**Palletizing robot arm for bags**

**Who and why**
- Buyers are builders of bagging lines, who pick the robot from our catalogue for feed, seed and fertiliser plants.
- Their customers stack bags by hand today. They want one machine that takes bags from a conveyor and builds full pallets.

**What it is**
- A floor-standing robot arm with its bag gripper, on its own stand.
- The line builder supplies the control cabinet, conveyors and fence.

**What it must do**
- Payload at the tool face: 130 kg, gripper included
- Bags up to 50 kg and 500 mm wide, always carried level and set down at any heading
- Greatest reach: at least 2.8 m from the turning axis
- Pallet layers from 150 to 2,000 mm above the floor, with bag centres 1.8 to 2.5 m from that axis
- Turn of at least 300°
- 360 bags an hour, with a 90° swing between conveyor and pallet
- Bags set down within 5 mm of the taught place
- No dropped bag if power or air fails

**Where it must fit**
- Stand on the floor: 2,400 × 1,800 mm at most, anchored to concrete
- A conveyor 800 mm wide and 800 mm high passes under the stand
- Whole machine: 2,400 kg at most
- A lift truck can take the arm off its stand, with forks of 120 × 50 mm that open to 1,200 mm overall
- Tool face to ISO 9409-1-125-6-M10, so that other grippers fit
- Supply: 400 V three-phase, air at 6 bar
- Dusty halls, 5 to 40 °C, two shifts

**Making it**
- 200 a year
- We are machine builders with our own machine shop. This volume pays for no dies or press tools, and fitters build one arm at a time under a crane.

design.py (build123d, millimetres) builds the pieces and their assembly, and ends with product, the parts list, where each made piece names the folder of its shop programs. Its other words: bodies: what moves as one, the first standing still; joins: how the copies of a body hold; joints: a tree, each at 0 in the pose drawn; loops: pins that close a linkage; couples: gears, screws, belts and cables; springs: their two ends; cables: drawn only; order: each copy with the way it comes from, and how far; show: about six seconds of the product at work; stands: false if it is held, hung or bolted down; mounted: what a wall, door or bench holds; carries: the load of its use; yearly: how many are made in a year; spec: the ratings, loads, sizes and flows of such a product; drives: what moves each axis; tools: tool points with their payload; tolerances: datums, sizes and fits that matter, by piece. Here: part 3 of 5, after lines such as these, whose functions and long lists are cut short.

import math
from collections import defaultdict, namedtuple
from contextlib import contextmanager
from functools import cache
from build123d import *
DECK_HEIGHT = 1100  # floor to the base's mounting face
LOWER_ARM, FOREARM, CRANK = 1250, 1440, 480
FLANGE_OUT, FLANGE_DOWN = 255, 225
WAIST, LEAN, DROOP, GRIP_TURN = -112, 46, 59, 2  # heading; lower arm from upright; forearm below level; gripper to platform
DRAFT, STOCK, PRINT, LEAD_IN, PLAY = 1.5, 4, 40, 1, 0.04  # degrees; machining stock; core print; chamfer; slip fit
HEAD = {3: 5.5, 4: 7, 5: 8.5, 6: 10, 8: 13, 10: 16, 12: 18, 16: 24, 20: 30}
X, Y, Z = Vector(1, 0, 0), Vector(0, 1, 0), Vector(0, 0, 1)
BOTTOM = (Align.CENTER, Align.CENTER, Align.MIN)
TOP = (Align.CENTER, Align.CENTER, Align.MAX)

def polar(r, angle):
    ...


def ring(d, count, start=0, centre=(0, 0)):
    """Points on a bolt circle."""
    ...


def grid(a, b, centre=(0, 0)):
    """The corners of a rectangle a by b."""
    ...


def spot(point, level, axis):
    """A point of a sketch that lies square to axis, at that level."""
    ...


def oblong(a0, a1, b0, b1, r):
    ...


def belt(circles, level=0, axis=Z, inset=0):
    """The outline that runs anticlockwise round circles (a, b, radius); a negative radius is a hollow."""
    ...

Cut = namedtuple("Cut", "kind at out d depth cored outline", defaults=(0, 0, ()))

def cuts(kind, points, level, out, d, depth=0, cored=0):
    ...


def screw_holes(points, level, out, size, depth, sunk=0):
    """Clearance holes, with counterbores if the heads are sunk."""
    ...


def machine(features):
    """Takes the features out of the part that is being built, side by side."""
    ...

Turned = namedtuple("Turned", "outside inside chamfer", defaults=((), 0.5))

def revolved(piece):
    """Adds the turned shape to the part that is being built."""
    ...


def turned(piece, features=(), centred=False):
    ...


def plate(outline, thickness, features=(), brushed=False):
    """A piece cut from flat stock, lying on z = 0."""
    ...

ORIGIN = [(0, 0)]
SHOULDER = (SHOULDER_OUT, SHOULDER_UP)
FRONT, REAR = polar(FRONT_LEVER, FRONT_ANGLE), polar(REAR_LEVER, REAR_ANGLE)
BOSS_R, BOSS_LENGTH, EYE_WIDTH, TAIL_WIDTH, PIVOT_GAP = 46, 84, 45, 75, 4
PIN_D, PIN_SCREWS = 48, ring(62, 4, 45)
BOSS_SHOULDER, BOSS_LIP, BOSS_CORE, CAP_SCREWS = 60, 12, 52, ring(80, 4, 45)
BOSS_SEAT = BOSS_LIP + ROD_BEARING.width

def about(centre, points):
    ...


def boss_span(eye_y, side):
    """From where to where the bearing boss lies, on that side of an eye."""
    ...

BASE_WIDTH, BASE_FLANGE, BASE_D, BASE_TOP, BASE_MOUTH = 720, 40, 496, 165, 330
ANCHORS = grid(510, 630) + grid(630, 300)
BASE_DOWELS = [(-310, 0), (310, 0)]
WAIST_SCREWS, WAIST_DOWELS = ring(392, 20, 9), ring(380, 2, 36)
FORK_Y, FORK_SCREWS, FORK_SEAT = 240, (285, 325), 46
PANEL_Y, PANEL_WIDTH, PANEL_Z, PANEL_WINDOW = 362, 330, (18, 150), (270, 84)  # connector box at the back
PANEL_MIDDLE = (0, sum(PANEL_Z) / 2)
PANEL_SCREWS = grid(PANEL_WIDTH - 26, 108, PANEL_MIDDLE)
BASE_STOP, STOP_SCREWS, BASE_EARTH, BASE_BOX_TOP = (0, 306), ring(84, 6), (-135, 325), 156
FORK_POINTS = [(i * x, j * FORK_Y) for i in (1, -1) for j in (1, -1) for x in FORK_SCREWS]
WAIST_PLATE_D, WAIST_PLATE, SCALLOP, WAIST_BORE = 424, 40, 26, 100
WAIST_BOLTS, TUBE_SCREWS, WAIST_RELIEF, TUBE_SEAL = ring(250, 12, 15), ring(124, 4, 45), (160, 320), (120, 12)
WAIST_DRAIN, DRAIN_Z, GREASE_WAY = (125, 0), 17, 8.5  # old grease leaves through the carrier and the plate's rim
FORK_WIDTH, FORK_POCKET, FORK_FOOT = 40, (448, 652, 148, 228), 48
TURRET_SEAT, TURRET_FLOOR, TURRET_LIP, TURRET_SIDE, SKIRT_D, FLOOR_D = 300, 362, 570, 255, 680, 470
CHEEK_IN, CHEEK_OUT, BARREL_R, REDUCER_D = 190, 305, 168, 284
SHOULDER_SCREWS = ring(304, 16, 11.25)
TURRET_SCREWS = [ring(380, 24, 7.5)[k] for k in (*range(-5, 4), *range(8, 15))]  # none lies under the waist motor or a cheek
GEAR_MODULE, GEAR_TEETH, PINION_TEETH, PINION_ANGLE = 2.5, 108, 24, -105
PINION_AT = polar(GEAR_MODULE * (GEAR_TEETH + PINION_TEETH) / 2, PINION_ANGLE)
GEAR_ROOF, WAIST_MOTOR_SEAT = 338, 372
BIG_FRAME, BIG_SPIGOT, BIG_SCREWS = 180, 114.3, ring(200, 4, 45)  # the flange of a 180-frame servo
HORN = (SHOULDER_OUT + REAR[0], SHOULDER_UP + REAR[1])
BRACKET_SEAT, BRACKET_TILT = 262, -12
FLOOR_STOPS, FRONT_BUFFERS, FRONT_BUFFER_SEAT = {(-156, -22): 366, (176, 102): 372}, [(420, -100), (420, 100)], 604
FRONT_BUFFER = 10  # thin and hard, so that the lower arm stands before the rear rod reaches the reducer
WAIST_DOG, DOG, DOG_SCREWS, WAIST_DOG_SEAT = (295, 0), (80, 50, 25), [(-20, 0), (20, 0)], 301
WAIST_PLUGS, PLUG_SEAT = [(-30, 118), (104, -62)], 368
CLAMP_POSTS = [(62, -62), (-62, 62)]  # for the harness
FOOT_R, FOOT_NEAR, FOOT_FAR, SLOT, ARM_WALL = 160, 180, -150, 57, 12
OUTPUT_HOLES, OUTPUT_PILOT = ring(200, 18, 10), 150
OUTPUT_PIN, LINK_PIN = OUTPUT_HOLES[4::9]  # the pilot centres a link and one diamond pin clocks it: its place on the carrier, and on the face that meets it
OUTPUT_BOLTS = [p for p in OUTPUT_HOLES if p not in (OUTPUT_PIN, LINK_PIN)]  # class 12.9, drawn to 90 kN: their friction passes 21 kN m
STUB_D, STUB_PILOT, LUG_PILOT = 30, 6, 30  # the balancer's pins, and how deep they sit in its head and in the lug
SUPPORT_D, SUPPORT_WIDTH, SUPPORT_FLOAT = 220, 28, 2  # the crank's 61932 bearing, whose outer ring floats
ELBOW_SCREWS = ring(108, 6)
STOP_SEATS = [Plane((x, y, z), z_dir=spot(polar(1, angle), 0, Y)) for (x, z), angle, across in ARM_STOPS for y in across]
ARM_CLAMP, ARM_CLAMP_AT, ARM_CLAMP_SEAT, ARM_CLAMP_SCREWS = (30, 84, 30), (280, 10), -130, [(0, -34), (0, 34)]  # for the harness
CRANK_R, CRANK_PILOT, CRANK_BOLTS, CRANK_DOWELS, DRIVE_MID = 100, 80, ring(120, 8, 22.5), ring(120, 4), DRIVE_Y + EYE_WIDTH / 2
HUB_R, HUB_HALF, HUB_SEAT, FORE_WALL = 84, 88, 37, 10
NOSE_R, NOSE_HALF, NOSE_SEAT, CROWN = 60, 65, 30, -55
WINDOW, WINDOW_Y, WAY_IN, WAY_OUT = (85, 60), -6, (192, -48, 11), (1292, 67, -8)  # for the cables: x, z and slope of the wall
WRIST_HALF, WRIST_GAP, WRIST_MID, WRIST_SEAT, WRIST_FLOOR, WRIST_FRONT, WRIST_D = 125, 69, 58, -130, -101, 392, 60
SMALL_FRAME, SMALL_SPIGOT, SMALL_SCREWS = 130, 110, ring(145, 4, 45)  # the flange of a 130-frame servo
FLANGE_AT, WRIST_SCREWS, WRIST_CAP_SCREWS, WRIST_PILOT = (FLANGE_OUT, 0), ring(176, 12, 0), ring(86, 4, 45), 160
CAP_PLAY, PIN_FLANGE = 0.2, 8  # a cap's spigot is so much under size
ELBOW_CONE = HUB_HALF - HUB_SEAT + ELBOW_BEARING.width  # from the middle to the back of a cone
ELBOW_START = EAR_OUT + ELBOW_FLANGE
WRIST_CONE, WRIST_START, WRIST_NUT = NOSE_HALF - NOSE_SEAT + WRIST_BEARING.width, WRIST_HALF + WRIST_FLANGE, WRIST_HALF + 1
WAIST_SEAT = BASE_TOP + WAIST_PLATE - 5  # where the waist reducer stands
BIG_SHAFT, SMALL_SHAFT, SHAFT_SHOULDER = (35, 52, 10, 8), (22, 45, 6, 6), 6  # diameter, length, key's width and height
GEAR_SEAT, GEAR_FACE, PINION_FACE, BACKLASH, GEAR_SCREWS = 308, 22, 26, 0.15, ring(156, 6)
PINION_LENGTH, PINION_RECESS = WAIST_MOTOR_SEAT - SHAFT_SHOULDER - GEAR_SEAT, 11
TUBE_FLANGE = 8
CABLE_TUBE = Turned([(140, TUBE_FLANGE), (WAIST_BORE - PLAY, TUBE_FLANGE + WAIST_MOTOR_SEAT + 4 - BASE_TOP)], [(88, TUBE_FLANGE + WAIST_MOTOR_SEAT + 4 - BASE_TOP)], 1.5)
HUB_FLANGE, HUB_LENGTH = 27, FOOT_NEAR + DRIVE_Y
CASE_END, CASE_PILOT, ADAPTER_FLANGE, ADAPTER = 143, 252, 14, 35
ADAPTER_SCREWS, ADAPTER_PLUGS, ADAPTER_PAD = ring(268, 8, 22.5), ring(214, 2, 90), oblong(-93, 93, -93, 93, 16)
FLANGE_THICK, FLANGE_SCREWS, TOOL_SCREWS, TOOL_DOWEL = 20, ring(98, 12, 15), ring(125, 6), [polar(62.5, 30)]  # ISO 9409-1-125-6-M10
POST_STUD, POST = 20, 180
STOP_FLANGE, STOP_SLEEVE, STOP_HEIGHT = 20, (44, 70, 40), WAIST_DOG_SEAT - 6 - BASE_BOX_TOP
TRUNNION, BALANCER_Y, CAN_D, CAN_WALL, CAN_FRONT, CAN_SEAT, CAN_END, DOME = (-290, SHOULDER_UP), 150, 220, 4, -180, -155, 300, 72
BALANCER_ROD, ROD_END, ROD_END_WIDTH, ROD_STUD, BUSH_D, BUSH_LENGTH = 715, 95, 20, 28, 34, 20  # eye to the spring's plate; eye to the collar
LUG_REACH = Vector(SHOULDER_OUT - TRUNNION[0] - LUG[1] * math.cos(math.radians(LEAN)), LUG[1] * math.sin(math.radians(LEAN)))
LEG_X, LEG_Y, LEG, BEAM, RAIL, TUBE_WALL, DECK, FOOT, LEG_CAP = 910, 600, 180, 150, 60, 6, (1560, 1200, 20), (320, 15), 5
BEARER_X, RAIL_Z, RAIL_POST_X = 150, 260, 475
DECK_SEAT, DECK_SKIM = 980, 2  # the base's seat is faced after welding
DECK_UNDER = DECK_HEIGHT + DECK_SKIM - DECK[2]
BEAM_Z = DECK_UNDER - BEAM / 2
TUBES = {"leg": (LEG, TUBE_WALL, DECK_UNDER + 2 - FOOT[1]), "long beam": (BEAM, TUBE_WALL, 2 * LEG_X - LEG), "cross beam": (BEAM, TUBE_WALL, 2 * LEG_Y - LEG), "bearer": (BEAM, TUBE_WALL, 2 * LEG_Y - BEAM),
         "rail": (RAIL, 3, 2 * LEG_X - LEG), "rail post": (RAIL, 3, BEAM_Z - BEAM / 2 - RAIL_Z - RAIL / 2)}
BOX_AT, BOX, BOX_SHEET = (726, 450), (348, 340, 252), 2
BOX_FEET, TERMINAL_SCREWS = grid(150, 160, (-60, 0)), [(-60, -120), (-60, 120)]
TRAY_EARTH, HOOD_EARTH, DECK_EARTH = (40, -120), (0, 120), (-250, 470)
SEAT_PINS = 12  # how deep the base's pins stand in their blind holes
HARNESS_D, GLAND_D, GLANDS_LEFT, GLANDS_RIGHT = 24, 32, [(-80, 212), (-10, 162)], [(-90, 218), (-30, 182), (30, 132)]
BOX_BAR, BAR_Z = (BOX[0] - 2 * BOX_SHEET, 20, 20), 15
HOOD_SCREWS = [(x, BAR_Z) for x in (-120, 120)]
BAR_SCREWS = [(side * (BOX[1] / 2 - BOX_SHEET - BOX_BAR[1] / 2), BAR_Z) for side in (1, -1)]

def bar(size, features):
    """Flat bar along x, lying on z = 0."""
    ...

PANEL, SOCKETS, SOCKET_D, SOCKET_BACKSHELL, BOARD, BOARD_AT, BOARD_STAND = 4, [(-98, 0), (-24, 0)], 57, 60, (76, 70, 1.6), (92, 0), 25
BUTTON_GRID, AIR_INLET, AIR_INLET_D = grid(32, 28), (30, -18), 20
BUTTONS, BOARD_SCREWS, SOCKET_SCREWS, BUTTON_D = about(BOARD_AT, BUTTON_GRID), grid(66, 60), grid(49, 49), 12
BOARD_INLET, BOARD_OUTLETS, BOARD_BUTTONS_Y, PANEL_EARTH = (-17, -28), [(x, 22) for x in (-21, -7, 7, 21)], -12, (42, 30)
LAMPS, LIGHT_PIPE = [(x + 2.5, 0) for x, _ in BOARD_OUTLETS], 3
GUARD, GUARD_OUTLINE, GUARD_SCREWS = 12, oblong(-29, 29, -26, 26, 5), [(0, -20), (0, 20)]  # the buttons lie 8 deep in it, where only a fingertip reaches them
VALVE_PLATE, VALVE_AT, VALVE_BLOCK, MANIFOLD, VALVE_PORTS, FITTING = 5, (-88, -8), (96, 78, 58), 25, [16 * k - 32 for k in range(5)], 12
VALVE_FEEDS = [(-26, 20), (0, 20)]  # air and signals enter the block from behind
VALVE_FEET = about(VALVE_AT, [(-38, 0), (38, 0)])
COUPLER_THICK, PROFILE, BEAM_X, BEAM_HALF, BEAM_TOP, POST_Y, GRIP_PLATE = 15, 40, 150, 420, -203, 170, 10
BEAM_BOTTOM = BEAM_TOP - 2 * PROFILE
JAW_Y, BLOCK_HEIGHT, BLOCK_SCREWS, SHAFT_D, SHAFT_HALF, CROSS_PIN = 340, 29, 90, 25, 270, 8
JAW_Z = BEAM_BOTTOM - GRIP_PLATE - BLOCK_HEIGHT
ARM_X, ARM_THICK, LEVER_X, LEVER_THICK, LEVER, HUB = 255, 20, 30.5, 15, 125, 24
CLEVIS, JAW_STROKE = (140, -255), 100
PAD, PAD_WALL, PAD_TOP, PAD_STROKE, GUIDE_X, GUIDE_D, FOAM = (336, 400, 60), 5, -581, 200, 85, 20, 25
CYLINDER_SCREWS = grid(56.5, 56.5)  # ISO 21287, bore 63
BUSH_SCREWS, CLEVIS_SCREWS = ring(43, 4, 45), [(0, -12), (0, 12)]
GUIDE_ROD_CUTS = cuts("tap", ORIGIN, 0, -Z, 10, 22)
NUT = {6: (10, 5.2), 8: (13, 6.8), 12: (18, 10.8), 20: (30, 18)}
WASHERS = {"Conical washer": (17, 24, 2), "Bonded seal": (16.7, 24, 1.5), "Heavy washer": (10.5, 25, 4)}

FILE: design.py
@cache
def make_screw(d, length):
    with BuildPart() as part:
        Cylinder(HEAD[d] / 2, d, align=BOTTOM)
        chamfer(part.edges().sort_by(Axis.Z)[-1], d / 11)
        Cylinder(d / 2, length, align=TOP)
        with BuildSketch(Plane.XY.offset(d)):
            RegularPolygon(0.41 * d, 6, major_radius=False)
        extrude(amount=-0.55 * d, mode=Mode.SUBTRACT)
    return part.part


@cache
def make_nut(d):
    with BuildPart() as part:
        with BuildSketch():
            RegularPolygon(NUT[d][0] / 2, 6, major_radius=False)
            Circle(d / 2, mode=Mode.SUBTRACT)
        extrude(amount=NUT[d][1])
    return part.part


@cache
def make_nyloc(d):
    with BuildPart() as part:
        add(make_nut(d))
        with BuildSketch(Plane.XY.offset(NUT[d][1])):
            Circle(0.47 * NUT[d][0])
            Circle(d / 2, mode=Mode.SUBTRACT)
        extrude(amount=NUT[d][1] / 3)
    return part.part


def make_spring_pin(d, length):
    with BuildPart() as part:
        revolved(Turned([(d, length)], [(0.65 * d, length)]))
        Box(d, d / 8, length, align=(Align.MIN, Align.CENTER, Align.MIN), mode=Mode.SUBTRACT)
    return part.part


def make_e_clip(groove, outside, thickness):
    with BuildPart() as part:
        revolved(Turned([(outside, thickness)], [(groove, thickness)], 0))
        Box(outside, 0.85 * groove, thickness, align=(Align.MIN, Align.CENTER, Align.MIN), mode=Mode.SUBTRACT)
    return part.part


@cache
def make_ring(bore, outside, width):
    return turned(Turned([(outside, width)], [(bore, width)] if bore else (), 0.3))


def make_dowel(d, length):
    return turned(Turned([(d, length)], chamfer=d / 10))


def make_diamond_pin(d, length, shank, tight=0.03):
    """Round where it is pressed in, H7/s6. Beyond its shank it is a slip fit on two narrow lands, and leaves room along x."""
    with BuildPart() as part:
        revolved(Turned([(d + tight, shank), (d - PLAY, length)], chamfer=d / 10))
        with BuildSketch(Plane.XY.offset(shank)):
            Circle(d)
            Polygon((0.37 * d, 0), (0, 0.64 * d), (-0.37 * d, 0), (0, -0.64 * d), align=None, mode=Mode.SUBTRACT)
        extrude(amount=length, mode=Mode.SUBTRACT)
    return part.part


def make_set_screw(d, length):
    with BuildPart() as part:
        Cylinder(d / 2, length, align=TOP)
        with BuildSketch():
            RegularPolygon(d / 4, 6, major_radius=False)
        extrude(amount=-0.4 * d, mode=Mode.SUBTRACT)
    return part.part


def make_locknut(bore, outside, width):
    with BuildPart() as part:
        revolved(Turned([(outside, width)], [(bore, width)]))
        with PolarLocations(outside / 2, 4):
            Box(5, 6, width, align=BOTTOM, mode=Mode.SUBTRACT)
    return part.part


@cache
def make_race(bearing, outer):
    """The cup or the cone of a tapered roller bearing; the cone's back lies at z = 0, the cup's at the bearing's width."""
    r, gap, c, start = (bearing.outside / 2, 0.03, -0.6, bearing.width - bearing.cup) if outer else (bearing.bore / 2, -0.03, 1.2, 0)
    raceway = lambda z: ((bearing.big + (bearing.small - bearing.big) * z / bearing.width) / 2 + gap, z)
    with BuildPart() as part:
        with BuildSketch(Plane.XZ):
            Polygon((r, start + abs(c)), (r + c, start), raceway(start), raceway(bearing.width), (r + c, bearing.width), (r, bearing.width - abs(c)), align=None)
        revolve(axis=Axis.Z)
    return part.part


def make_ball_race(bore, outside, width, outer):
    """A ring of a deep groove ball bearing; the balls run in a vee between the two."""
    middle, vee = (bore + outside) / 4, (outside - bore) / 12
    with BuildPart() as part:
        with BuildSketch(Plane.XZ):
            r, gap = (outside / 2, 0.03) if outer else (bore / 2, -0.03)
            Polygon((r, 0), (middle + gap * 60, 0), (middle + gap, width / 4), (middle + vee + gap, width / 2), (middle + gap, width * 3 / 4), (middle + gap * 60, width), (r, width), align=None)
        revolve(axis=Axis.Z)
    return part.part


def make_o_ring(bore, cord):
    with BuildPart() as part:
        Torus((bore + cord) / 2, cord / 2)
    return part.part


def o_ring_groove(bore, cord, level, way):
    """Sinks the groove for an O-ring into the face at level, of the part that is being built."""
    add(Solid.make_cylinder(bore / 2 + 1.35 * cord, 0.8 * cord, Plane((0, 0, level), z_dir=Z * way)) - Solid.make_cylinder(bore / 2, cord, Plane((0, 0, level), z_dir=Z * way)), mode=Mode.SUBTRACT)


def make_key(shaft, under=0):
    with BuildPart() as part:
        with BuildSketch(Plane.YZ.offset(key_floor(shaft))):
            with Locations((0, -(shaft[1] + SHAFT_SHOULDER) / 2)):
                SlotOverall(shaft[1] - 16, shaft[2] - under, rotation=90)
        extrude(amount=shaft[3])
    return part.part


def key_floor(shaft):
    return shaft[0] / 2 - shaft[3] * 0.6 - 0.2


def make_plug(kind):
    """A grease plug, a buffer with its stud, or a cable gland with its locknut's thread."""
    return turned({"grease": Turned([(10, 8), (15, 12)], [(0, 8), (5, 12)]), "buffer": Turned([(10, 12), (50, 47)], chamfer=1), "front buffer": Turned([(10, 12), (50, 12 + FRONT_BUFFER)], chamfer=1),
                   "gland": Turned([(GLAND_D, 10), (40, 16), (36, 34)], [(HARNESS_D + 0.2, 34)], 1)}[kind])


# ---------------------------------------------------------------- Bought: motors and reducers; z from a motor's flange to its encoder, from a reducer's output to its motor
Servo = namedtuple("Servo", "frame spigot screws screw flange length cap shaft o_ring sockets")
BIG, SMALL = Servo(BIG_FRAME, BIG_SPIGOT, BIG_SCREWS, 12, 18, 195, 124, BIG_SHAFT, 120, (36, 26)), Servo(SMALL_FRAME, SMALL_SPIGOT, SMALL_SCREWS, 8, 12, 135, 90, SMALL_SHAFT, 114, (26, 26))
SOCKET_X, SOCKET_BACK, SOCKET_OUT = 24, 30, 22


def socket_threads(servo):
    ends = [(x, -servo.frame / 2 - SOCKET_OUT, servo.length - SOCKET_BACK) for x in (-SOCKET_X, SOCKET_X)]
    return [{"male": True, "d": d, "pitch": 1, "from": (x, y, z), "to": (x, y + 12, z)} for (x, y, z), d in zip(ends, servo.sockets)]


def make_motor_case(servo):
    half = servo.frame / 2
    with BuildPart() as part:
        with BuildSketch():
            RectangleRounded(servo.frame, servo.frame, servo.frame / 12)
        extrude(amount=servo.flange)
        with BuildSketch(Plane.XY.offset(servo.flange)) as body:
            Rectangle(servo.frame - 4, servo.frame - 4)
            chamfer(body.vertices(), half / 4)
            with Locations(*servo.screws):
                Circle(HEAD[servo.screw] / 2 + 3, mode=Mode.SUBTRACT)
        extrude(amount=servo.length - servo.flange)
        with BuildSketch(*[Plane.XY.offset(z) for z in (servo.flange + 14, servo.length - 2 * SOCKET_BACK)]):  # the end shields' seams
            Rectangle(servo.frame, servo.frame)
            Rectangle(servo.frame - 7, servo.frame - 7, mode=Mode.SUBTRACT)
        extrude(amount=1.5, mode=Mode.SUBTRACT)
        with Locations((0, 0, servo.length)):
            Cylinder(servo.cap / 2, 24, align=BOTTOM)
        fillet(part.edges().sort_by(Axis.Z)[-1], 8)
        with BuildSketch(Plane.XY.offset(servo.length + 24)):  # the encoder cover's ribs
            with GridLocations(0, servo.cap / 7, 1, 6):
                Rectangle(servo.cap, servo.cap / 14)
        extrude(amount=-7, mode=Mode.SUBTRACT)
        Cylinder(servo.spigot / 2 - 0.02, 4, align=TOP)
        with Locations((0, -half, servo.length - SOCKET_BACK)):
            Box(4 * SOCKET_X - 6, 16, 46)
        for x, d in zip((-SOCKET_X, SOCKET_X), servo.sockets):
            add(Solid.make_cylinder(d / 2, SOCKET_OUT, Plane((x, -half, servo.length - SOCKET_BACK), z_dir=-Y)))
        add(make_motor_rotor(servo, 0.2), mode=Mode.SUBTRACT)
        o_ring_groove(servo.o_ring, 3, 0, 1)
        machine(screw_holes(servo.screws, servo.flange, Z, servo.screw, servo.flange))
    return part.part


def motor_shaft_cuts(servo):
    return cuts("tap", ORIGIN, -servo.shaft[1], -Z, 8, 20)


def make_motor_rotor(servo, air=0):
    """Shaft, magnet drum, brake disc and encoder stub; with air, the room that they turn in."""
    d, length = servo.shaft[:2]
    steps = [(d, -SHAFT_SHOULDER), (d + 7, 24 - air), (servo.frame * 0.56, servo.length * 0.66 + air), (d, servo.length * 0.78 - air), (servo.frame * 0.62, servo.length * 0.83 + air), (14, servo.length + 12 + air)]
    with BuildPart() as part:
        start = -length
        for diameter, end in steps:
            with Locations((0, 0, start)):
                Cylinder(diameter / 2 + air, end - start, align=BOTTOM)
            start = end
        if not air:
            add(make_key(servo.shaft, 0.03), mode=Mode.SUBTRACT)  # keyway P9
            machine(motor_shaft_cuts(servo))
    return part.part


def make_input_gear(servo, d):
    shaft, end = servo.shaft, servo.shaft[1] + 26
    with BuildPart() as part:
        with Locations((0, 0, -SHAFT_SHOULDER)):
            Cylinder(d / 2, end - SHAFT_SHOULDER, align=TOP)
            Cylinder(shaft[0] / 2 + 0.01, shaft[1] + 1 - SHAFT_SHOULDER, align=TOP, mode=Mode.SUBTRACT)
            Box(key_floor(shaft) + shaft[3] + 0.3, shaft[2], shaft[1] + 1 - SHAFT_SHOULDER, align=(Align.MIN, Align.CENTER, Align.MAX), mode=Mode.SUBTRACT)
        machine(screw_holes(ORIGIN, -end, -Z, 8, 26, sunk=10))
    return part.part


def make_motor_plug(d, angled):
    """A round keyed plug for a socket d across; z from the socket's end outward. The angled one leaves toward +y."""
    r = d / 2
    with BuildPart() as part:
        with Locations((0, 0, -12)):
            Cylinder(r + 4, 34, align=BOTTOM)
            Cylinder(r, 12, align=BOTTOM, mode=Mode.SUBTRACT)
        with Locations((0, 0, 22)):
            Cone(r + 2, r + 1 if angled else r - 6, 53 + r if angled else 70, align=BOTTOM)
        if angled:
            add(Solid.make_cone(r, r - 4, 42, Plane((0, 0, 72), z_dir=Y)))
    return part.part


WAIST_CASE = TURRET_SEAT - WAIST_SEAT
WAIST_CASE_CUTS, WAIST_INPUT_CUTS = cuts("tap", TURRET_SCREWS, WAIST_CASE, Z, 16, 28), cuts("tap", GEAR_SCREWS, GEAR_SEAT - WAIST_SEAT - 20, Z, 8, 13)
SHOULDER_CASE_CUTS = cuts("tap", ADAPTER_SCREWS, CASE_END, Z, 8, 18)
FLANGE_CASE = WRIST_SEAT + FLANGE_DOWN - FLANGE_THICK
FLANGE_CARRIER_CUTS = cuts("tap", FLANGE_SCREWS, 4, -Z, 8, 16)
FLANGE_OUTLET = Cut("tap", Vector(*polar(80, -105), 14), Vector(*polar(1, -105)), 10, 14)  # for grease


def reducer_part(outside, inside, start=0, features=(), grooves=(), way=-1):
    with BuildPart() as part:
        add(turned(Turned([(d, z - start) for d, z in outside], [(d, z - start) for d, z in inside], 0)).translate(Z * start))
        for groove in grooves:
            o_ring_groove(*groove, way)
        machine(features)
    return part.part


def make_waist_carrier():
    return reducer_part([(300 - PLAY, 7), (280, 28), (310, 72), (280, 92)], [(138, 92)], 0, screw_holes(WAIST_BOLTS, 92, Z, 16, 92, sunk=26) + cuts("hole", [WAIST_DRAIN], 92, Z, 12, 92), [(200, 4, 0), (276, 4, 0)], 1)


def make_waist_case():
    return reducer_part([(410, 75), (440, WAIST_CASE), (300 - PLAY, WAIST_CASE + 4)], [(280.4, 27.9), (310.4, 72.1), (280.4, WAIST_CASE + 4)], 8, WAIST_CASE_CUTS, [(416, 4, WAIST_CASE)])


def make_waist_input():
    top = GEAR_SEAT - WAIST_SEAT - 20
    return reducer_part([(137.6, top - 14), (176, top), (136 - PLAY, top + 3)], [(104, top + 3)], 0, WAIST_INPUT_CUTS)


def make_shoulder_carrier():
    return reducer_part([(OUTPUT_PILOT - PLAY, 0), (240, 135)], [(0, 70), (58, 135)], -6, screw_holes(OUTPUT_BOLTS, 135, Z, 16, 135, sunk=20) + cuts("ream", [OUTPUT_PIN], 0, -Z, 16, 18), [(160, 3, 0), (222, 3, 0)], 1)


def make_shoulder_case():
    flange = CHEEK_OUT - FOOT_NEAR
    return reducer_part([(REDUCER_D - PLAY, flange), (325, CASE_END), (CASE_PILOT - PLAY, CASE_END + 5)], [(240.4, 136), (227, CASE_END + 5)], 10,
                        SHOULDER_CASE_CUTS + screw_holes(SHOULDER_SCREWS, CASE_END, Z, 12, CASE_END - flange), [(236, 3, CASE_END + 5)])


def make_flange_carrier():
    return reducer_part([(70 - PLAY, 4), (130, 76)], [(0, 34), (38, 76)], 0, FLANGE_CARRIER_CUTS)


def make_flange_case():
    return reducer_part([(160, 25), (194, 48), (202, FLANGE_CASE), (WRIST_PILOT - PLAY, FLANGE_CASE + 5)], [(130.4, FLANGE_CASE + 5)], 4, screw_holes(WRIST_SCREWS, 25, -Z, 8, FLANGE_CASE - 25) + [FLANGE_OUTLET], [(142, 3, FLANGE_CASE + 5)])


# ---------------------------------------------------------------- Bought: rod end, pneumatics and electrics
ROD_END_CUTS = cuts("tap", ORIGIN, ROD_END, Z, 20, ROD_STUD + 5)
JAW_REACH = Vector(JAW_Y - CLEVIS[0], JAW_Z + LEVER - CLEVIS[1])
JAW_ROD, JAW_BARREL, JAW_ROOM, JAW_PORTS, PAD_BARREL, PAD_ROOM = 308, (36, 160), 60, (46, 186), PAD_STROKE + 49, 18
PAD_PORT_Y, PAD_PORT_Z = -20, (PAD_BARREL - 10, 10)
JAW_SWITCHES, PAD_SWITCHES = (68, 164), (25, PAD_BARREL - 25)  # over the piston at each end of its stroke
# Radius and reach of the fitting on each port; the second port shuts the jaw, and its fitting holds a pilot-operated check valve
JAW_FITTINGS = {JAW_PORTS[0]: (6, FITTING), JAW_PORTS[1]: (9, 30)}
PILOT_X, PILOT_ENDS, VENT_BUTTON = 43, (60, 170), (55, 201)  # the pilot tube runs along the barrel, from the opening port to the check valve
CLEVIS_PIN = Turned([(18, 3), (12 - PLAY, 43.5), (9, 44.65), (12 - PLAY, 48)], chamfer=0.3)
PAD_CYLINDER_CUTS, CLEVIS_CUTS = cuts("tap", CYLINDER_SCREWS, 0, -Z, 8, 18), cuts("tap", CLEVIS_SCREWS, 0, -Z, 8, 12)
COLLAR_CUTS = cuts("tap", [(0, 16)], 18, Y, 6, 5.5)
SENSOR, SENSOR_CUTS = (44, 56, 20), cuts("tap", [(-12, s * 15) for s in (1, -1)], 0, -Z, 4, 10)
SIGNAL_BOX, SIGNAL_BOX_SCREWS = (46, 100, 36), [(0, -15), (0, 15)]
SIGNAL_BOX_CUTS = screw_holes(SIGNAL_BOX_SCREWS, SIGNAL_BOX[2], Z, 4, SIGNAL_BOX[2], sunk=6)
TERMINALS = (50, 260, 50)
TERMINAL_CUTS = screw_holes([(0, y) for _, y in TERMINAL_SCREWS], TERMINALS[2], Z, 4, TERMINALS[2], sunk=TERMINALS[2] - 6)


# The harness's lines: 4 x 4 mm2 and 4 x 1.5 mm2, each with a brake pair; three screened pairs; 18 x 0.5 mm2; a 12 x 8 hose
POWER, WRIST_POWER, ENCODER, SIGNAL, AIR = 15, 10, 8, 11, 12
ARM_LINES = (AIR, SIGNAL, ENCODER, WRIST_POWER)
TUBE_CABLES = [(*p, d) for p, d in zip(ring(54, 10, -18), ARM_LINES + 3 * (POWER, ENCODER))]
ARM_CABLES, GROMMET, GROMMET_GRIP, GROMMET_LIP = [(0, 13 * (k - 1.5), d) for k, d in enumerate(ARM_LINES)], 18, 0.5, 3
CLAMP_POST, CLAMP, GUARD_RING = 110, 20, (100, 76, 10, 12)  # the ring's outside and bore, its flange and its neck
CLAMP_Z = WAIST_MOTOR_SEAT + CLAMP_POST
CLAMP_POST_CUTS = cuts("tap", ORIGIN, CLAMP_POST, Z, 8, 16)


def make_rod_end():
    with BuildPart() as part:
        Cylinder(36, ROD_END_WIDTH, rotation=(90, 0, 0))
        with Locations((0, 0, 28)):
            Cone(10, 17, 24, align=BOTTOM)
        with Locations((0, 0, 52)):
            Cylinder(17, ROD_END - 52, align=BOTTOM)
        Cylinder(STUB_D / 2, ROD_END_WIDTH, rotation=(90, 0, 0), mode=Mode.SUBTRACT)
        machine(ROD_END_CUTS)
    return part.part


def make_jaw_cylinder():
    with BuildPart() as part:
        start, length = JAW_BARREL
        with Locations((0, 0, start)):
            Box(45, 46, start + 25, align=TOP)
            Cylinder(34, length, align=BOTTOM)
        Cylinder(7 - PLAY, 2 * LEVER_X + LEVER_THICK, rotation=(0, 90, 0))
        with Locations((0, 0, start), (0, 0, start + length - 20)):
            Cylinder(37, 20, align=BOTTOM)
        for z, (r, reach) in JAW_FITTINGS.items():
            add(Solid.make_cylinder(r, reach + 2, Plane((35, 0, z), z_dir=X)))
        for x, low, high in ((PILOT_X, JAW_PORTS[0], PILOT_ENDS[0]), (PILOT_X, PILOT_ENDS[1], JAW_PORTS[1]), (VENT_BUTTON[0], JAW_PORTS[1], VENT_BUTTON[1])):
            add(Solid.make_cylinder(4, high - low, Plane((x, 0, low))))
        with Locations(*[(-36, 0, z) for z in JAW_SWITCHES]):
            Box(8, 8, 24)  # reed switches
        with Locations((0, 0, JAW_ROOM)):
            Cylinder(31.5, JAW_STROKE + 12, align=BOTTOM, mode=Mode.SUBTRACT)
        Cylinder(10.05, length, mode=Mode.SUBTRACT)
    return part.part


def make_jaw_piston():
    with BuildPart() as part:
        Cylinder(14, 16, rotation=(0, 90, 0))
        with Locations((0, 0, 11)):
            Cone(7, 10, 12, align=BOTTOM)
        with Locations((0, 0, 23)):
            Cylinder(10, JAW_ROD - 23, align=BOTTOM)
        with Locations((0, 0, JAW_ROD)):
            Cylinder(31.45, 12, align=BOTTOM)
        Cylinder(6.03, 16, rotation=(0, 90, 0), mode=Mode.SUBTRACT)
    return part.part


def make_clevis():
    height = CLEVIS[1] - BEAM_BOTTOM
    with BuildPart() as part:
        with BuildSketch(Plane.YZ):
            add(Face(belt([(-19, 1, 1), (19, 1, 1), (0, height, 14)])))
        extrude(amount=20, both=True)
        with Locations((0, 0, 13)):
            Box(17, 50, 40, align=BOTTOM, mode=Mode.SUBTRACT)
        machine(cuts("ream", [(0, height)], 20, X, 12, 40) + [c._replace(kind="hole") for c in CLEVIS_CUTS])
    return part.part

def make_pad_cylinder():
    with BuildPart() as part:
        with BuildSketch():
            RectangleRounded(75, 75, 9)
        extrude(amount=PAD_BARREL)
        for z in PAD_PORT_Z:
            add(Solid.make_cylinder(6, FITTING, Plane((-37.5, PAD_PORT_Y, z), z_dir=-X)))
        with Locations(*[(39, PAD_PORT_Y, z) for z in PAD_SWITCHES]):
            Box(6, 8, 24)  # reed switches
        with Locations((0, 0, PAD_ROOM)):
            Cylinder(31.5, PAD_STROKE + 16, align=BOTTOM, mode=Mode.SUBTRACT)
        Cylinder(8.05, 80, mode=Mode.SUBTRACT)
        machine(PAD_CYLINDER_CUTS)
    return part.part


def make_pad_piston():
    length = BEAM_BOTTOM + PAD_ROOM - PAD_TOP
    return turned(Turned([(16, length), (62.9, length + 16)], chamfer=0), GUIDE_ROD_CUTS)


def make_linear_bush():
    return turned(Turned([(32 - PLAY, 34), (54, 42)], [(GUIDE_D + 0.04, 42)]), screw_holes(BUSH_SCREWS, 42, Z, 5, 8))


def make_pillow_block():
    """Along z is its shaft; the foot lies at y = BLOCK_HEIGHT."""
    with BuildPart() as part:
        with BuildSketch():
            Circle(28)
            with Locations((0, BLOCK_HEIGHT - 5)):
                Rectangle(112, 10)
            with Locations((0, BLOCK_HEIGHT / 2)):
                Rectangle(52, BLOCK_HEIGHT)
        extrude(amount=10, both=True)
        Sphere(20.03, mode=Mode.SUBTRACT)
        Cylinder(18.5, 20, mode=Mode.SUBTRACT)
        machine(screw_holes([(s * BLOCK_SCREWS / 2, 0) for s in (1, -1)], BLOCK_HEIGHT, Y, 8, 10))
    return part.part


def make_pillow_ring():
    with BuildPart() as part:
        Sphere(20)
        Box(50, 50, 16, mode=Mode.INTERSECT)
        with Locations((0, 0, -8)):
            Cylinder(18, 30, align=BOTTOM)
        Cylinder(SHAFT_D / 2, 50, mode=Mode.SUBTRACT)
        add(Solid.make_cylinder(3, 20, Plane((0, 0, 16), z_dir=Y)), mode=Mode.SUBTRACT)
    return part.part


def make_end_cap():
    with BuildPart() as part:
        with BuildSketch():
            RectangleRounded(PROFILE, 2 * PROFILE, 3)
        extrude(amount=4)
        with Locations((0, -PROFILE / 2), (0, PROFILE / 2)):
            Cylinder(3.4, 10, align=TOP)
    return part.part


def make_block(size, features, r=3):
    return plate(oblong(-size[0] / 2, size[0] / 2, -size[1] / 2, size[1] / 2, r), size[2], features)


def make_spacer():
    with BuildPart() as part:
        with BuildSketch():
            RegularPolygon(2.75, 6, major_radius=False)
            Circle(1.5, mode=Mode.SUBTRACT)
        extrude(amount=BOARD_STAND)
    return part.part


def make_clamp_post():
    with BuildPart() as part:
        with BuildSketch():
            RegularPolygon(6.5, 6, major_radius=False)
        extrude(amount=CLAMP_POST)
        Cylinder(4, 12, align=TOP)
        machine(CLAMP_POST_CUTS)
    return part.part


def make_valve_block():
    """A manifold with three 5/2 valves side by side, the knob of the pad's regulator, and the fittings."""
    with BuildPart() as part:
        Box(*VALVE_BLOCK[:2], MANIFOLD, align=BOTTOM)
        with Locations(*[(x, 0, MANIFOLD) for x in (-20, 0, 20)]):
            Box(18, VALVE_BLOCK[1] + 6, VALVE_BLOCK[2] - MANIFOLD, align=BOTTOM)
        add(Solid.make_cylinder(7, FITTING, Plane((20, VALVE_BLOCK[1] / 2 + 3, 36), z_dir=Y)))
        for x in VALVE_PORTS:
            add(Solid.make_cylinder(5.5, FITTING, Plane((x, -VALVE_BLOCK[1] / 2, 13), z_dir=-Y)))
        for y in (-26, 0, 26):
            add(Solid.make_cylinder(8, 14, Plane((-VALVE_BLOCK[0] / 2, y, 13), z_dir=-X)))
        with Locations(*VALVE_FEEDS):
            Cylinder(9, VALVE_PLATE + FITTING, align=TOP)
        machine(screw_holes(about((-VALVE_AT[0], -VALVE_AT[1]), VALVE_FEET), MANIFOLD, Z, 5, MANIFOLD))
    return part.part


def make_socket():
    with BuildPart() as part:
        with BuildSketch():
            RectangleRounded(64, 64, 5)
        extrude(amount=4)
        with Locations((0, 0, -20)):
            Cylinder(SOCKET_D / 2, 44, align=BOTTOM)
            Cone(24, SOCKET_D / 2 - 2, SOCKET_BACKSHELL - 20, align=TOP)
        machine(screw_holes(SOCKET_SCREWS, 4, Z, 4, 4))
    return part.part


def make_harness_plug():
    return turned(Turned([(SOCKET_D + 8, 30), (SOCKET_D, 70), (38, 90)], [(SOCKET_D, 14), (0, 90)], 1))


def make_air_inlet():
    return turned(Turned([(AIR_INLET_D, 24), (27, 30), (22, 50)], [(8, 50)]))


def make_earth_lug():
    with BuildPart() as part:
        with BuildSketch():
            Circle(6)
            Rectangle(14, 5, align=(Align.MIN, Align.CENTER))
            Circle(3.2, mode=Mode.SUBTRACT)
        extrude(amount=1)
        add(Solid.make_cylinder(3, 10, Plane((10, 0, 3), z_dir=X)))
    return part.part


def line_holes(places, thickness):
    """A hole for each cable or hose (x, y, diameter)."""
    return [Cut("hole", Vector(x, y, thickness), Z, d, thickness) for x, y, d in places]


def make_tube_grommet():
    """An open ring whose rounded bore keeps the harness off the tube's ends."""
    outside, bore, flange, neck = GUARD_RING
    with BuildPart() as part:
        revolved(Turned([(outside, flange), (CABLE_TUBE.inside[0][0] + GROMMET_GRIP, flange + neck)], [(bore, flange + neck)], 0))
        mouths = part.edges().filter_by(GeomType.CIRCLE).sort_by(SortBy.RADIUS)[:2].sort_by(Axis.Z)
        fillet(mouths[0], flange - 1)
        fillet(part.edges().group_by(Axis.Z)[-1].sort_by(SortBy.LENGTH)[0], 4)
    return part.part


def make_arm_grommet():
    """A split block with a lip on each side of the wall."""
    with BuildPart() as part:
        with BuildSketch():
            RectangleRounded(*(size + 2 * GROMMET_GRIP for size in WINDOW), 10 + GROMMET_GRIP)
        extrude(amount=GROMMET)
        with BuildSketch(Plane.XY, Plane.XY.offset(GROMMET - GROMMET_LIP)):
            RectangleRounded(*(size + 2 * GROMMET_LIP for size in WINDOW), 10 + GROMMET_LIP)
        extrude(amount=GROMMET_LIP)
        machine(line_holes(ARM_CABLES, GROMMET))
    return part.part


# The harness clamp is made: its lines are drawn through before their plugs go on, and a tie above and below holds each
CLAMP_OUTLINE = [c for p in CLAMP_POSTS for c in ((*p, 11), (0, 0, 46))]
CLAMP_CUTS = line_holes(TUBE_CABLES, CLAMP) + screw_holes(CLAMP_POSTS, CLAMP, Z, 8, CLAMP)


def make_harness_clamp():
    return plate(CLAMP_OUTLINE, CLAMP, CLAMP_CUTS)


def make_arm_clamp():
    length, _, height = ARM_CLAMP
    return bar(ARM_CLAMP, [Cut("hole", Vector(length / 2, y, height / 2), X, d, length) for _, y, d in ARM_CABLES] + screw_holes(ARM_CLAMP_SCREWS, height, Z, 6, height))


def make_light_pipe():
    foot, ribs = BOARD_STAND - 2, (0.6, 1.8, 3)
    steps = [step for z in ribs for step in ((LIGHT_PIPE - 0.05, foot + z), (LIGHT_PIPE + 0.05, foot + z + 0.6))]
    return turned(Turned([*steps, (LIGHT_PIPE - 0.05, foot + PANEL), (4, foot + PANEL + 1)], chamfer=0.04))


def make_button():
    return turned(Turned([(BUTTON_D, 18), (16, 20), (9, 22)], chamfer=0.3))


# ---------------------------------------------------------------- Where the links stand
def at(x=0, z=0, y=0):
    return Pos(x, y, z)


BASE = Pos(0, 0, DECK_HEIGHT)
TURRET = BASE * Rot(0, 0, WAIST)
LOWER = TURRET * at(*SHOULDER) * Rot(0, LEAN - 90, 0)
CRANK_AT = TURRET * at(*SHOULDER) * Rot(0, DROOP, 0)
ELBOW = LOWER * at(LOWER_ARM) * Rot(0, 90 - LEAN, 0)
FORE = ELBOW * Rot(0, DROOP, 0)
WRIST = FORE * at(FOREARM) * Rot(0, -DROOP, 0)
DRIVE_ROD = CRANK_AT * at(-CRANK) * Rot(0, LEAN - 90 - DROOP, 0)
REAR_ROD = TURRET * at(*HORN) * Rot(0, LEAN - 90, 0)
UPPER_ROD = ELBOW * at(*FRONT) * Rot(0, DROOP, 0)
BRACKET = TURRET * at(*HORN) * Rot(0, BRACKET_TILT, 0)
GRIPPER = WRIST * at(FLANGE_OUT, -FLANGE_DOWN) * Rot(0, 0, GRIP_TURN - WAIST)

CAN = TURRET * at(*TRUNNION, BALANCER_Y) * Rot(0, -90 - math.degrees(math.atan2(LUG_REACH.Y, LUG_REACH.X)), 0)
EYE = CAN * at(z=-LUG_REACH.length)
TURNS = (0, 180)


def seat(frame, point, level, out, across=None):
    """The place of a piece whose z runs along out, from that point of a face."""
    across = across or (Y if out.X else X)
    return frame * Plane(spot(point, level, out), x_dir=across, z_dir=out).location


def place_of(frame, *point):
    return tuple(round(v, 3) for v in (frame * Pos(*point)).position)


def heading(frame, way):
    return tuple(round(v, 6) for v in (frame * Pos(way)).position - frame.position)


# ---------------------------------------------------------------- Putting it together: each copy's place, body, step and joins
# Every screw and plain nut goes in with a thread locker, which also seals its thread
PLACES, BODIES, JOINS, STEPS = defaultdict(list), defaultdict(list), [], [[]]


def copy_of(piece, body, place):
    PLACES[piece].append(place)
    name = f"{piece}-{len(PLACES[piece])}"
    BODIES[body].append(name)
    return name


def step(names, frame, way, travel):
    """The copies come from way, in that frame; a list of moves leads from their place outward."""
    moves = {"path": [heading(frame, move) for move in way]} if isinstance(way, list) else {"from": heading(frame, way), "travel": travel}
    STEPS[-1].append({"put": names, **moves})


def put(piece, body, place, way=Z, travel=60, **joins):
    name = copy_of(piece, body, place)
    step([name], place, way, travel)
    JOINS.extend([name, other, kind] for kind, others in joins.items() for other in ([others] if isinstance(others, str) else others))
    return name


def unit(parts, way=Z, travel=60):
    """The parts (piece, body, place) of a bought unit, in one step."""
    names = [copy_of(*part) for part in parts]
    step(names, parts[0][2], way, travel)
    return names


def screws(body, frame, points, level, out, d, length, travel=0):
    step([copy_of(f"Screw M{d}x{length}", body, seat(frame, p, level, out)) for p in points], frame, out, travel or length + 5)


def nuts(body, frame, points, level, out, d, travel=30, kind="Nut"):
    step([copy_of(f"{kind} M{d}", body, seat(frame, p, level, out)) for p in points], frame, out, travel)


def diamond_pin(size, body, frame, point, mate, level, out, holder, travel=60):
    """A diamond pin, relieved toward its mate: the dowel or pilot that centres the joint."""
    toward = (spot(mate, 0, out) - spot(point, 0, out)).normalized()
    put(f"Diamond pin {size}", body, seat(frame, point, level, out, toward), travel=travel, press=holder)


def locating_pins(size, body, frame, points, level, out, holder):
    """A round dowel and a diamond pin, so that the distance between their holes may vary"""
    put(f"Dowel {size}", body, seat(frame, points[0], level, out), press=holder)
    diamond_pin(size, body, frame, points[1], points[0], level, out, holder)


def washered_screws(washer, body, frame, points, level, length, travel):
    """M16 screws, each on a hardened washer or a bonded seal."""
    step([copy_of(washer, body, seat(frame, p, level, Z)) for p in points], frame, Z, 40)
    screws(body, frame, points, level + WASHERS[washer][2], Z, 16, length, travel)


def beam_nuts(frame, points, level, out):
    """Nuts on wide washers, which bridge the slot of a profile."""
    step([copy_of("Wide washer", "gripper", seat(frame, p, level, out)) for p in points], frame, out, 20)
    nuts("gripper", frame, points, level + 2 * sum(out), out, 8, 20)


def earth(place, sheet=0):
    """An earth terminal on a screw of its own: in a tapped hole, or through a sheet with a nut. Returns where its wire starts."""
    put("Earth lug", "base", place, travel=20)
    if sheet:
        screws("base", place, ORIGIN, -sheet, -Z, 6, 12)
        nuts("base", place, ORIGIN, 1, Z, 6, 15)
    else:
        screws("base", place, ORIGIN, 1, Z, 6, 12)
    return place * at(20, 3)


@contextmanager
def group(name, frame, way, travel=0):
    """What is put inside is built aside, and then comes as one."""
    STEPS.append([])
    yield
    steps = STEPS.pop()
    STEPS[-1].append({"group": name, "steps": steps})
    step([f"@{name}"], frame, way, travel)


def bearing(name, outer, inner, place, way, travel):
    return unit([(f"{name} outer ring", outer, place), (f"{name} inner ring", inner, place)], way, travel)


def taper(name, housing, outer, inner, place, travel=50):
    """A tapered bearing, cup first, pressed down to its shoulder."""
    JOINS.append([bearing(name, outer, inner, place, -Z, travel)[0], housing, "press"])


def boss_face(frame, eye_y, side):
    """The face of a boss that lies toward the eye, with z into the boss."""
    return seat(frame, (0, 0), boss_span(eye_y, side)[::side][0], Y * side)


def rod_bearings(housing, boss_body, boss_at, eye_body, eye_y, side):
    """A boss takes its bearings, their spacer and the seal on the bench."""
    face = boss_face(boss_at, eye_y, side)
    taper("Rod bearing", housing, boss_body, eye_body, face * at(z=BOSS_LIP))
    put("Rod seal", boss_body, face, -Z, 20, press=housing)
    put("Rod spacer", eye_body, face * at(z=BOSS_SEAT))
    taper("Rod bearing", housing, boss_body, eye_body, face * at(z=BOSS_LENGTH - BOSS_LIP) * FLIP)


def rod_pivot(boss_body, boss_at, eye, eye_body, eye_at, eye_y, side, pin="Rod pin", width=EYE_WIDTH):
    """Pin, nut and cap between a link's boss and another's eye."""
    outer, inner, flange = boss_face(boss_at, eye_y, side), boss_face(eye_at, eye_y, side), -PIVOT_GAP - width - PIN_FLANGE
    put(pin, eye_body, inner * at(z=flange), -Z, width + 100, press=eye)
    screws(eye_body, inner, PIN_SCREWS, flange, -Z, 6, 20)
    put("Rod locknut", eye_body, inner * at(z=BOSS_LENGTH - BOSS_LIP), travel=20)
    put("Rod cap", boss_body, outer * at(z=BOSS_LENGTH + 6) * FLIP, -Z, 20)
    screws(boss_body, outer, CAP_SCREWS, BOSS_LENGTH + 6, Z, 5, 16)


def motor(name, servo, body, rotor, place, shaft, fit, way, travel=0, power="Angled power plug", clock=0):
    """A servo with the gear on its shaft, its screws and its two plugs."""
    size = "Main" if servo is BIG else "Wrist"
    with group(f"{name} motor", place, way, travel):
        parts = unit([(f"{size} motor", body, place), (f"{size} motor rotor", rotor, shaft)])
        put(f"{size} motor O-ring", body, place * at(z=1.2), -Z)
        put(f"{size} motor key", rotor, shaft, X, 20, press=parts[1])
        gear = fit(rotor, shaft)
    screws(body, place, servo.screws, servo.flange, Z, servo.screw, 35 if servo is BIG else 25)
    for x, plug in ((-SOCKET_X, power), (SOCKET_X, "Encoder plug")):
        put(plug, body, motor_socket(servo, place, x) * Rot(0, 0, clock), travel=14)
    return parts, gear


def motor_socket(servo, place, x):
    return seat(place, (x, servo.length - SOCKET_BACK), -servo.frame / 2 - SOCKET_OUT, -Y)


def input_gear(piece, servo):
    def fit(rotor, shaft):
        gear = put(piece, rotor, shaft, -Z)
        screws(rotor, shaft, ORIGIN, -servo.shaft[1] - 16, -Z, 8, 30, 45)
        return gear
    return fit


def pinion(rotor, shaft):
    foot = GEAR_SEAT - WAIST_MOTOR_SEAT
    gear = put("Waist pinion", rotor, shaft * at(z=foot), -Z)
    put("Pinion washer", rotor, shaft * at(z=foot + PINION_RECESS - 4), -Z)
    screws(rotor, shaft, ORIGIN, foot + PINION_RECESS - 4, -Z, 8, 20, 35)
    return gear


FLIP, FLOOR = Rot(180, 0, 0), Pos()

# Platform
LEGS = grid(2 * LEG_X, 2 * LEG_Y)
feet = [put("Foot plate", "base", Pos(x, y, 0)) for x, y in LEGS]
legs = [put("Leg", "base", Pos(x, y, FOOT[1]), weld=foot) for (x, y), foot in zip(LEGS, feet)]
for (x, y), leg in zip(LEGS, legs):
    put("Leg cap", "base", Pos(x, y, FOOT[1] + TUBES["leg"][2]), weld=leg)
rail = put("Rail", "base", seat(FLOOR, (LEG_Y, RAIL_Z), LEG / 2 - LEG_X, X), X, 200, weld=legs[:2])
rail_posts = [put("Rail post", "base", Pos(x, LEG_Y, RAIL_Z + RAIL / 2), weld=rail) for x in (-RAIL_POST_X, RAIL_POST_X)]
long_beams = [put("Long beam", "base", seat(FLOOR, (y, BEAM_Z), LEG / 2 - LEG_X, X), Y, 200, weld=ends) for y, ends in ((LEG_Y, legs[:2] + rail_posts), (-LEG_Y, legs[2:]))]
for x, ends in ((LEG_X, legs[::3]), (-LEG_X, legs[1:3])):
    put("Cross beam", "base", seat(FLOOR, (x, BEAM_Z), LEG / 2 - LEG_Y, Y), -Y, 200, weld=ends)
bearers = [put("Bearer", "base", seat(FLOOR, (x, BEAM_Z), BEAM / 2 - LEG_Y, Y), -Y, 200, weld=long_beams) for x in (-BEARER_X, BEARER_X)]
deck = put("Deck", "base", Pos(0, 0, DECK_UNDER), weld=long_beams + bearers)

# Junction box
BOX_PLACE = BASE * Pos(*BOX_AT, DECK_SKIM)
with group("junction box", BASE, Z, 60):
    put("Box seal", "base", BOX_PLACE, travel=260, glue=put("Box tray", "base", BOX_PLACE))
    for turn in TURNS:
        put("Box bar", "base", BOX_PLACE * Rot(0, 0, turn) * Pos(0, BAR_SCREWS[0][0], BAR_Z - BOX_BAR[2] / 2), Y, 30)
    for side in (1, -1):
        screws("base", BOX_PLACE, BAR_SCREWS, side * BOX[0] / 2, X * side, 5, 12)
    for side, points in ((-1, GLANDS_LEFT), (1, GLANDS_RIGHT)):
        for point in points:
            wall = seat(BOX_PLACE, point, side * BOX[0] / 2, X * side)
            put("Gland", "base", wall * at(z=-10), travel=20)
            put("Gland nut", "base", wall * at(z=-BOX_SHEET) * FLIP, travel=20)
screws("base", BOX_PLACE, BOX_FEET, BOX_SHEET, Z, 6, 16)
put("Terminal block", "base", BOX_PLACE * Pos(TERMINAL_SCREWS[0][0], 0, BOX_SHEET))
screws("base", BOX_PLACE, TERMINAL_SCREWS, BOX_SHEET + 6, Z, 4, 16, 60)
TRAY_LUG, HOOD_PLACE = earth(seat(BOX_PLACE, TRAY_EARTH, BOX_SHEET, Z, -X)), seat(BOX_PLACE, (0, 0), BOX[2], -Z, Y)
with group("box hood", BASE, Z, 260):
    put("Box hood", "base", HOOD_PLACE)
    HOOD_LUG = earth(seat(HOOD_PLACE, HOOD_EARTH, BOX[1] / 2 - BOX_SHEET, -X, Z), BOX_SHEET)
for side in (1, -1):
    screws("base", BOX_PLACE, HOOD_SCREWS, side * BOX[1] / 2, Y * side, 5, 12)

# Base, with its connector plate and fork brackets
locating_pins("16x28", "base", BASE, BASE_DOWELS, -SEAT_PINS, Z, deck)
base = put("Base", "base", BASE)
screws("base", BASE, ANCHORS, BASE_FLANGE, Z, 20, 60)
PANEL_PLACE = seat(BASE, PANEL_MIDDLE, PANEL_Y, Y, -X)
with group("connector plate", BASE, Y, 70):
    panel = put("Connector plate", "base", PANEL_PLACE)
    PANEL_LUG = earth(seat(PANEL_PLACE, PANEL_EARTH, 0, -Z, -X), PANEL)
    for point in about(BOARD_AT, LAMPS):
        put("Light pipe", "base", seat(PANEL_PLACE, point, 2 - BOARD_STAND, Z), travel=35, press=panel)
    for kind, point in zip(("Power", "Signal"), SOCKETS):
        put(f"{kind} socket", "base", seat(PANEL_PLACE, point, PANEL, Z), travel=70)
        screws("base", PANEL_PLACE, about(point, SOCKET_SCREWS), PANEL + 4, Z, 4, 8)
    put("Air inlet", "base", seat(PANEL_PLACE, AIR_INLET, PANEL - 24, Z), travel=30)
    put("Air inlet nut", "base", seat(PANEL_PLACE, AIR_INLET, 0, -Z), travel=30)
    for point in BUTTONS:
        put("Brake button", "base", seat(PANEL_PLACE, point, PANEL - 18, Z), travel=20)
        put("Button nut", "base", seat(PANEL_PLACE, point, 0, -Z), travel=20)
    put("Button guard", "base", seat(PANEL_PLACE, BOARD_AT, PANEL, Z), travel=20)
    screws("base", PANEL_PLACE, about(BOARD_AT, GUARD_SCREWS), PANEL + GUARD, Z, 4, 16)
    for point in about(BOARD_AT, BOARD_SCREWS):
        put("Board spacer", "base", seat(PANEL_PLACE, point, 0, -Z))
    screws("base", PANEL_PLACE, about(BOARD_AT, BOARD_SCREWS), PANEL, Z, 3, 10)
    put("Brake board", "base", seat(PANEL_PLACE, BOARD_AT, -BOARD_STAND, -Z))
    screws("base", PANEL_PLACE, about(BOARD_AT, BOARD_SCREWS), -BOARD_STAND - BOARD[2], -Z, 3, 10)
screws("base", BASE, PANEL_SCREWS, PANEL_Y + PANEL, Y, 6, 12)
for kind, point in zip(("Power", "Signal"), SOCKETS):
    put(f"{kind} harness plug", "base", seat(PANEL_PLACE, point, PANEL + 10, Z), travel=20)
for y in (-FORK_Y, FORK_Y):
    for turn in TURNS:
        put("Fork bracket", "base", BASE * Pos(0, y, FORK_SEAT) * Rot(0, 0, turn))
screws("base", BASE, FORK_POINTS, FORK_SEAT + FORK_FOOT, Z, 16, 70)
BASE_LUG, DECK_LUG = earth(seat(BASE, BASE_EARTH, BASE_BOX_TOP, Z, Y)), earth(seat(BASE, DECK_EARTH, DECK_SKIM, Z))
STOP_PLACE = seat(BASE, BASE_STOP, BASE_BOX_TOP, Z)
waist_stop = put("Waist stop", "base", STOP_PLACE)
screws("base", STOP_PLACE, STOP_SCREWS, STOP_FLANGE, Z, 16, 45)
put("Stop sleeve", "base", STOP_PLACE * at(z=STOP_HEIGHT - STOP_SLEEVE[2]), press=waist_stop)

# Axis 1: the reducer's carrier stands on the base, its case turns with the turret
locating_pins("12x24", "base", BASE, WAIST_DOWELS, BASE_TOP - 12, Z, base)
with group("waist plate", BASE, Z, 60):
    waist_plate = put("Waist plate", "base", BASE * at(z=BASE_TOP))
    put("Drain plug", "base", seat(BASE, (0, BASE_TOP + DRAIN_Z), WAIST_PLATE_D / 2 - 1, X), travel=15)
    put("Waist seal", "base", BASE * at(z=WAIST_SEAT - TUBE_SEAL[1]), press=waist_plate)
    cable_tube = put("Cable tube", "base", BASE * at(z=BASE_TOP - TUBE_FLANGE), -Z, 220)
    put("Tube grommet", "base", BASE * at(z=BASE_TOP - TUBE_FLANGE - GUARD_RING[2]), -Z, 30, press=cable_tube)
    screws("base", BASE, TUBE_SCREWS, BASE_TOP - TUBE_FLANGE, -Z, 6, 20)
screws("base", BASE, WAIST_SCREWS, BASE_TOP + WAIST_PLATE - SCALLOP, Z, 16, 35, 65)
GEAR_PLACE = TURRET * Rot(0, 0, PINION_ANGLE)
for piece in ("Carrier O-ring", "Carrier outer O-ring"):
    put(piece, "base", BASE * at(z=WAIST_SEAT + 1.6), travel=190)
waist_reducer = unit([("Waist reducer carrier", "base", BASE * at(z=WAIST_SEAT)), ("Waist reducer case", "turret", TURRET * at(z=WAIST_SEAT)),
                      ("Waist reducer input", "centre gear", GEAR_PLACE * at(z=WAIST_SEAT + 20))], travel=180)
washered_screws("Conical washer", "base", BASE, WAIST_BOLTS, WAIST_SEAT + 66, 90, 130)
put("Waist O-ring", "turret", TURRET * at(z=TURRET_SEAT - 1.6), travel=90)
centre_gear = put("Centre gear", "centre gear", GEAR_PLACE * at(z=GEAR_SEAT), travel=80)
screws("centre gear", GEAR_PLACE, GEAR_SCREWS, GEAR_SEAT + GEAR_FACE - 9, Z, 8, 25, 50)
JOINS.append([bearing("Gear bearing", "turret", "centre gear", TURRET * at(z=GEAR_ROOF), Z, 50)[1], centre_gear, "press"])
with group("turret", TURRET, Z, 130):
    turret = put("Turret", "turret", TURRET)
    put("Waist dog", "turret", seat(TURRET, WAIST_DOG, WAIST_DOG_SEAT, -Z))
    screws("turret", TURRET, about(WAIST_DOG, DOG_SCREWS), WAIST_DOG_SEAT - DOG[2], -Z, 16, 45)
washered_screws("Bonded seal", "turret", TURRET, TURRET_SCREWS, WAIST_MOTOR_SEAT - 27, 70, 105)
put("Waist seal", "turret", TURRET * at(z=WAIST_MOTOR_SEAT - TUBE_SEAL[1]), press=turret)
put("Tube grommet", "base", BASE * at(z=BASE_TOP - TUBE_FLANGE + CABLE_TUBE.outside[-1][1] + GUARD_RING[2]) * FLIP, -Z, 30, press=cable_tube)
WAIST_MOTOR = seat(TURRET, PINION_AT, WAIST_MOTOR_SEAT, Z, -Y)
WAIST_SHAFT = seat(TURRET, PINION_AT, WAIST_MOTOR_SEAT, Z) * Rot(0, 0, PINION_ANGLE + 180 - 180 / PINION_TEETH)
waist_motor, waist_pinion = motor("waist", BIG, "turret", "waist rotor", WAIST_MOTOR, WAIST_SHAFT, pinion, Z, 300, clock=180)
for point in WAIST_PLUGS:
    put("Grease plug", "turret", seat(TURRET, point, PLUG_SEAT - 8, Z))
for point in CLAMP_POSTS:
    put("Clamp post", "turret", seat(TURRET, point, WAIST_MOTOR_SEAT, Z), travel=20)
put("Harness clamp", "turret", TURRET * at(z=CLAMP_Z))
step([copy_of("Wide washer", "turret", seat(TURRET, p, CLAMP_Z + CLAMP, Z)) for p in CLAMP_POSTS], TURRET, Z, 20)
screws("turret", TURRET, CLAMP_POSTS, CLAMP_Z + CLAMP + 2, Z, 8, 30)
for point, level in FLOOR_STOPS.items():
    put("Stop post", "turret", seat(TURRET, point, level - POST_STUD, Z))
    put("Buffer", "turret", seat(TURRET, point, level + POST - 12, Z))
for point in FRONT_BUFFERS:
    put("Front buffer", "turret", seat(TURRET, point, FRONT_BUFFER_SEAT - 12, Z))

# Axes 2 and 3: the lower arm on the near reducer, the crank on the far one
with group("lower arm", TURRET, Z, 450):
    lower_arm = put("Lower arm", "lower arm", LOWER)
    put("Arm clamp", "lower arm", seat(LOWER, ARM_CLAMP_AT, ARM_CLAMP_SEAT, Z), travel=260)
    screws("lower arm", LOWER, about(ARM_CLAMP_AT, ARM_CLAMP_SCREWS), ARM_CLAMP_SEAT + ARM_CLAMP[2], Z, 6, 45)
    for stop in STOP_SEATS:
        put("Arm buffer", "lower arm", LOWER * stop.location * at(z=-12))
    crank = put("Crank", "crank", CRANK_AT, -X, 300)
    CRANK_SEAT = seat(CRANK_AT, (0, 0), -FOOT_NEAR, Y)
    with group("crank hub", CRANK_SEAT, -Z, 150):
        crank_hub = put("Crank hub", "crank", CRANK_SEAT)
        JOINS.append([bearing("Crank bearing", "lower arm", "crank", seat(LOWER, (0, 0), FOOT_FAR + SUPPORT_FLOAT, Y), Z, 110)[1], crank_hub, "press"])
        for point in CRANK_DOWELS:
            put("Dowel 16x32", "crank", seat(CRANK_SEAT, point, HUB_LENGTH - 16, Z), press=crank_hub)
    screws("crank", CRANK_SEAT, CRANK_BOLTS, 25, -Z, 16, 130, 160)
shoulder_drives, SHOULDER_MOTORS = {}, {}
for body, link, side, driven, length in (("lower arm", LOWER, 1, lower_arm, 150), ("crank", CRANK_AT, -1, crank_hub, 140)):
    case, output = seat(TURRET, SHOULDER, side * FOOT_NEAR, Y * side, -X * side), seat(link, (0, 0), side * FOOT_NEAR, Y * side)
    diamond_pin("16x32", body, output, OUTPUT_PIN, (0, 0), -16, Z, driven)
    for piece in ("Output O-ring", "Output outer O-ring"):
        put(piece, body, output * at(z=1.2), travel=140)
    reducer = unit([("Shoulder reducer case", "turret", case), ("Shoulder reducer carrier", body, output)], travel=140)
    screws("turret", case, SHOULDER_SCREWS, CASE_END, Z, 12, 40)
    washered_screws("Conical washer", body, output, OUTPUT_BOLTS, 115, length, 190)
    put("Adapter O-ring", "turret", case * at(z=CASE_END + 5 - 1.2), travel=20)
    put("Motor adapter", "turret", case * at(z=CASE_END), travel=20)
    screws("turret", case, ADAPTER_SCREWS, CASE_END + ADAPTER_FLANGE, Z, 8, 30)
    for point in ADAPTER_PLUGS:
        put("Grease plug", "turret", seat(case, point, CASE_END + ADAPTER_FLANGE - 8, Z), travel=30)
    SHOULDER_MOTORS[side] = flange = case * at(z=CASE_END + ADAPTER)
    shoulder_drives[body] = *motor(body, BIG, "turret", f"{body} rotor", flange, flange, input_gear("Shoulder input gear", BIG), Z, 90, "Straight power plug", 180), reducer[1]

# Elbow
with group("forearm", LOWER, X, 250):
    forearm = put("Forearm", "forearm", FORE)
    WAYS = [FORE * at(x, z, WINDOW_Y) * Rot(0, -slope, 0) for x, z, slope in (WAY_IN, WAY_OUT)]
    for way, out in zip(WAYS, (-Z, Z)):
        put("Arm grommet", "forearm", way * at(z=-GROMMET / 2), out, 30, press=forearm)
    for name, ring_piece, body, x, half, cone, depth in (("Elbow", "Forearm spacer", "lower arm", 0, HUB_HALF, ELBOW_CONE, HUB_SEAT), ("Wrist", "Wrist spacer", "wrist", FOREARM, NOSE_HALF, WRIST_CONE, NOSE_SEAT)):
        for side in (1, -1):
            taper(f"{name} bearing", forearm, "forearm", body, seat(FORE, (x, 0), side * cone, -Y * side))
            put(f"{name} seal", "forearm", seat(FORE, (x, 0), side * half, -Y * side), -Z, 20, press=forearm)
            if side > 0:
                put(ring_piece, body, seat(FORE, (x, 0), half - depth, -Y), travel=2 * half)
ELBOW_AXIS, PLATE_AXIS = seat(LOWER, (LOWER_ARM, 0), 0, Y), seat(ELBOW, (0, 0), 0, Y)
put("Elbow shaft", "lower arm", ELBOW_AXIS * at(z=-ELBOW_START), -Z, 430, press=lower_arm)
screws("lower arm", ELBOW_AXIS, ELBOW_SCREWS, -ELBOW_START, -Z, 8, 25)
put("Elbow sleeve", "lower arm", ELBOW_AXIS * at(z=ELBOW_CONE), travel=190, press=lower_arm)
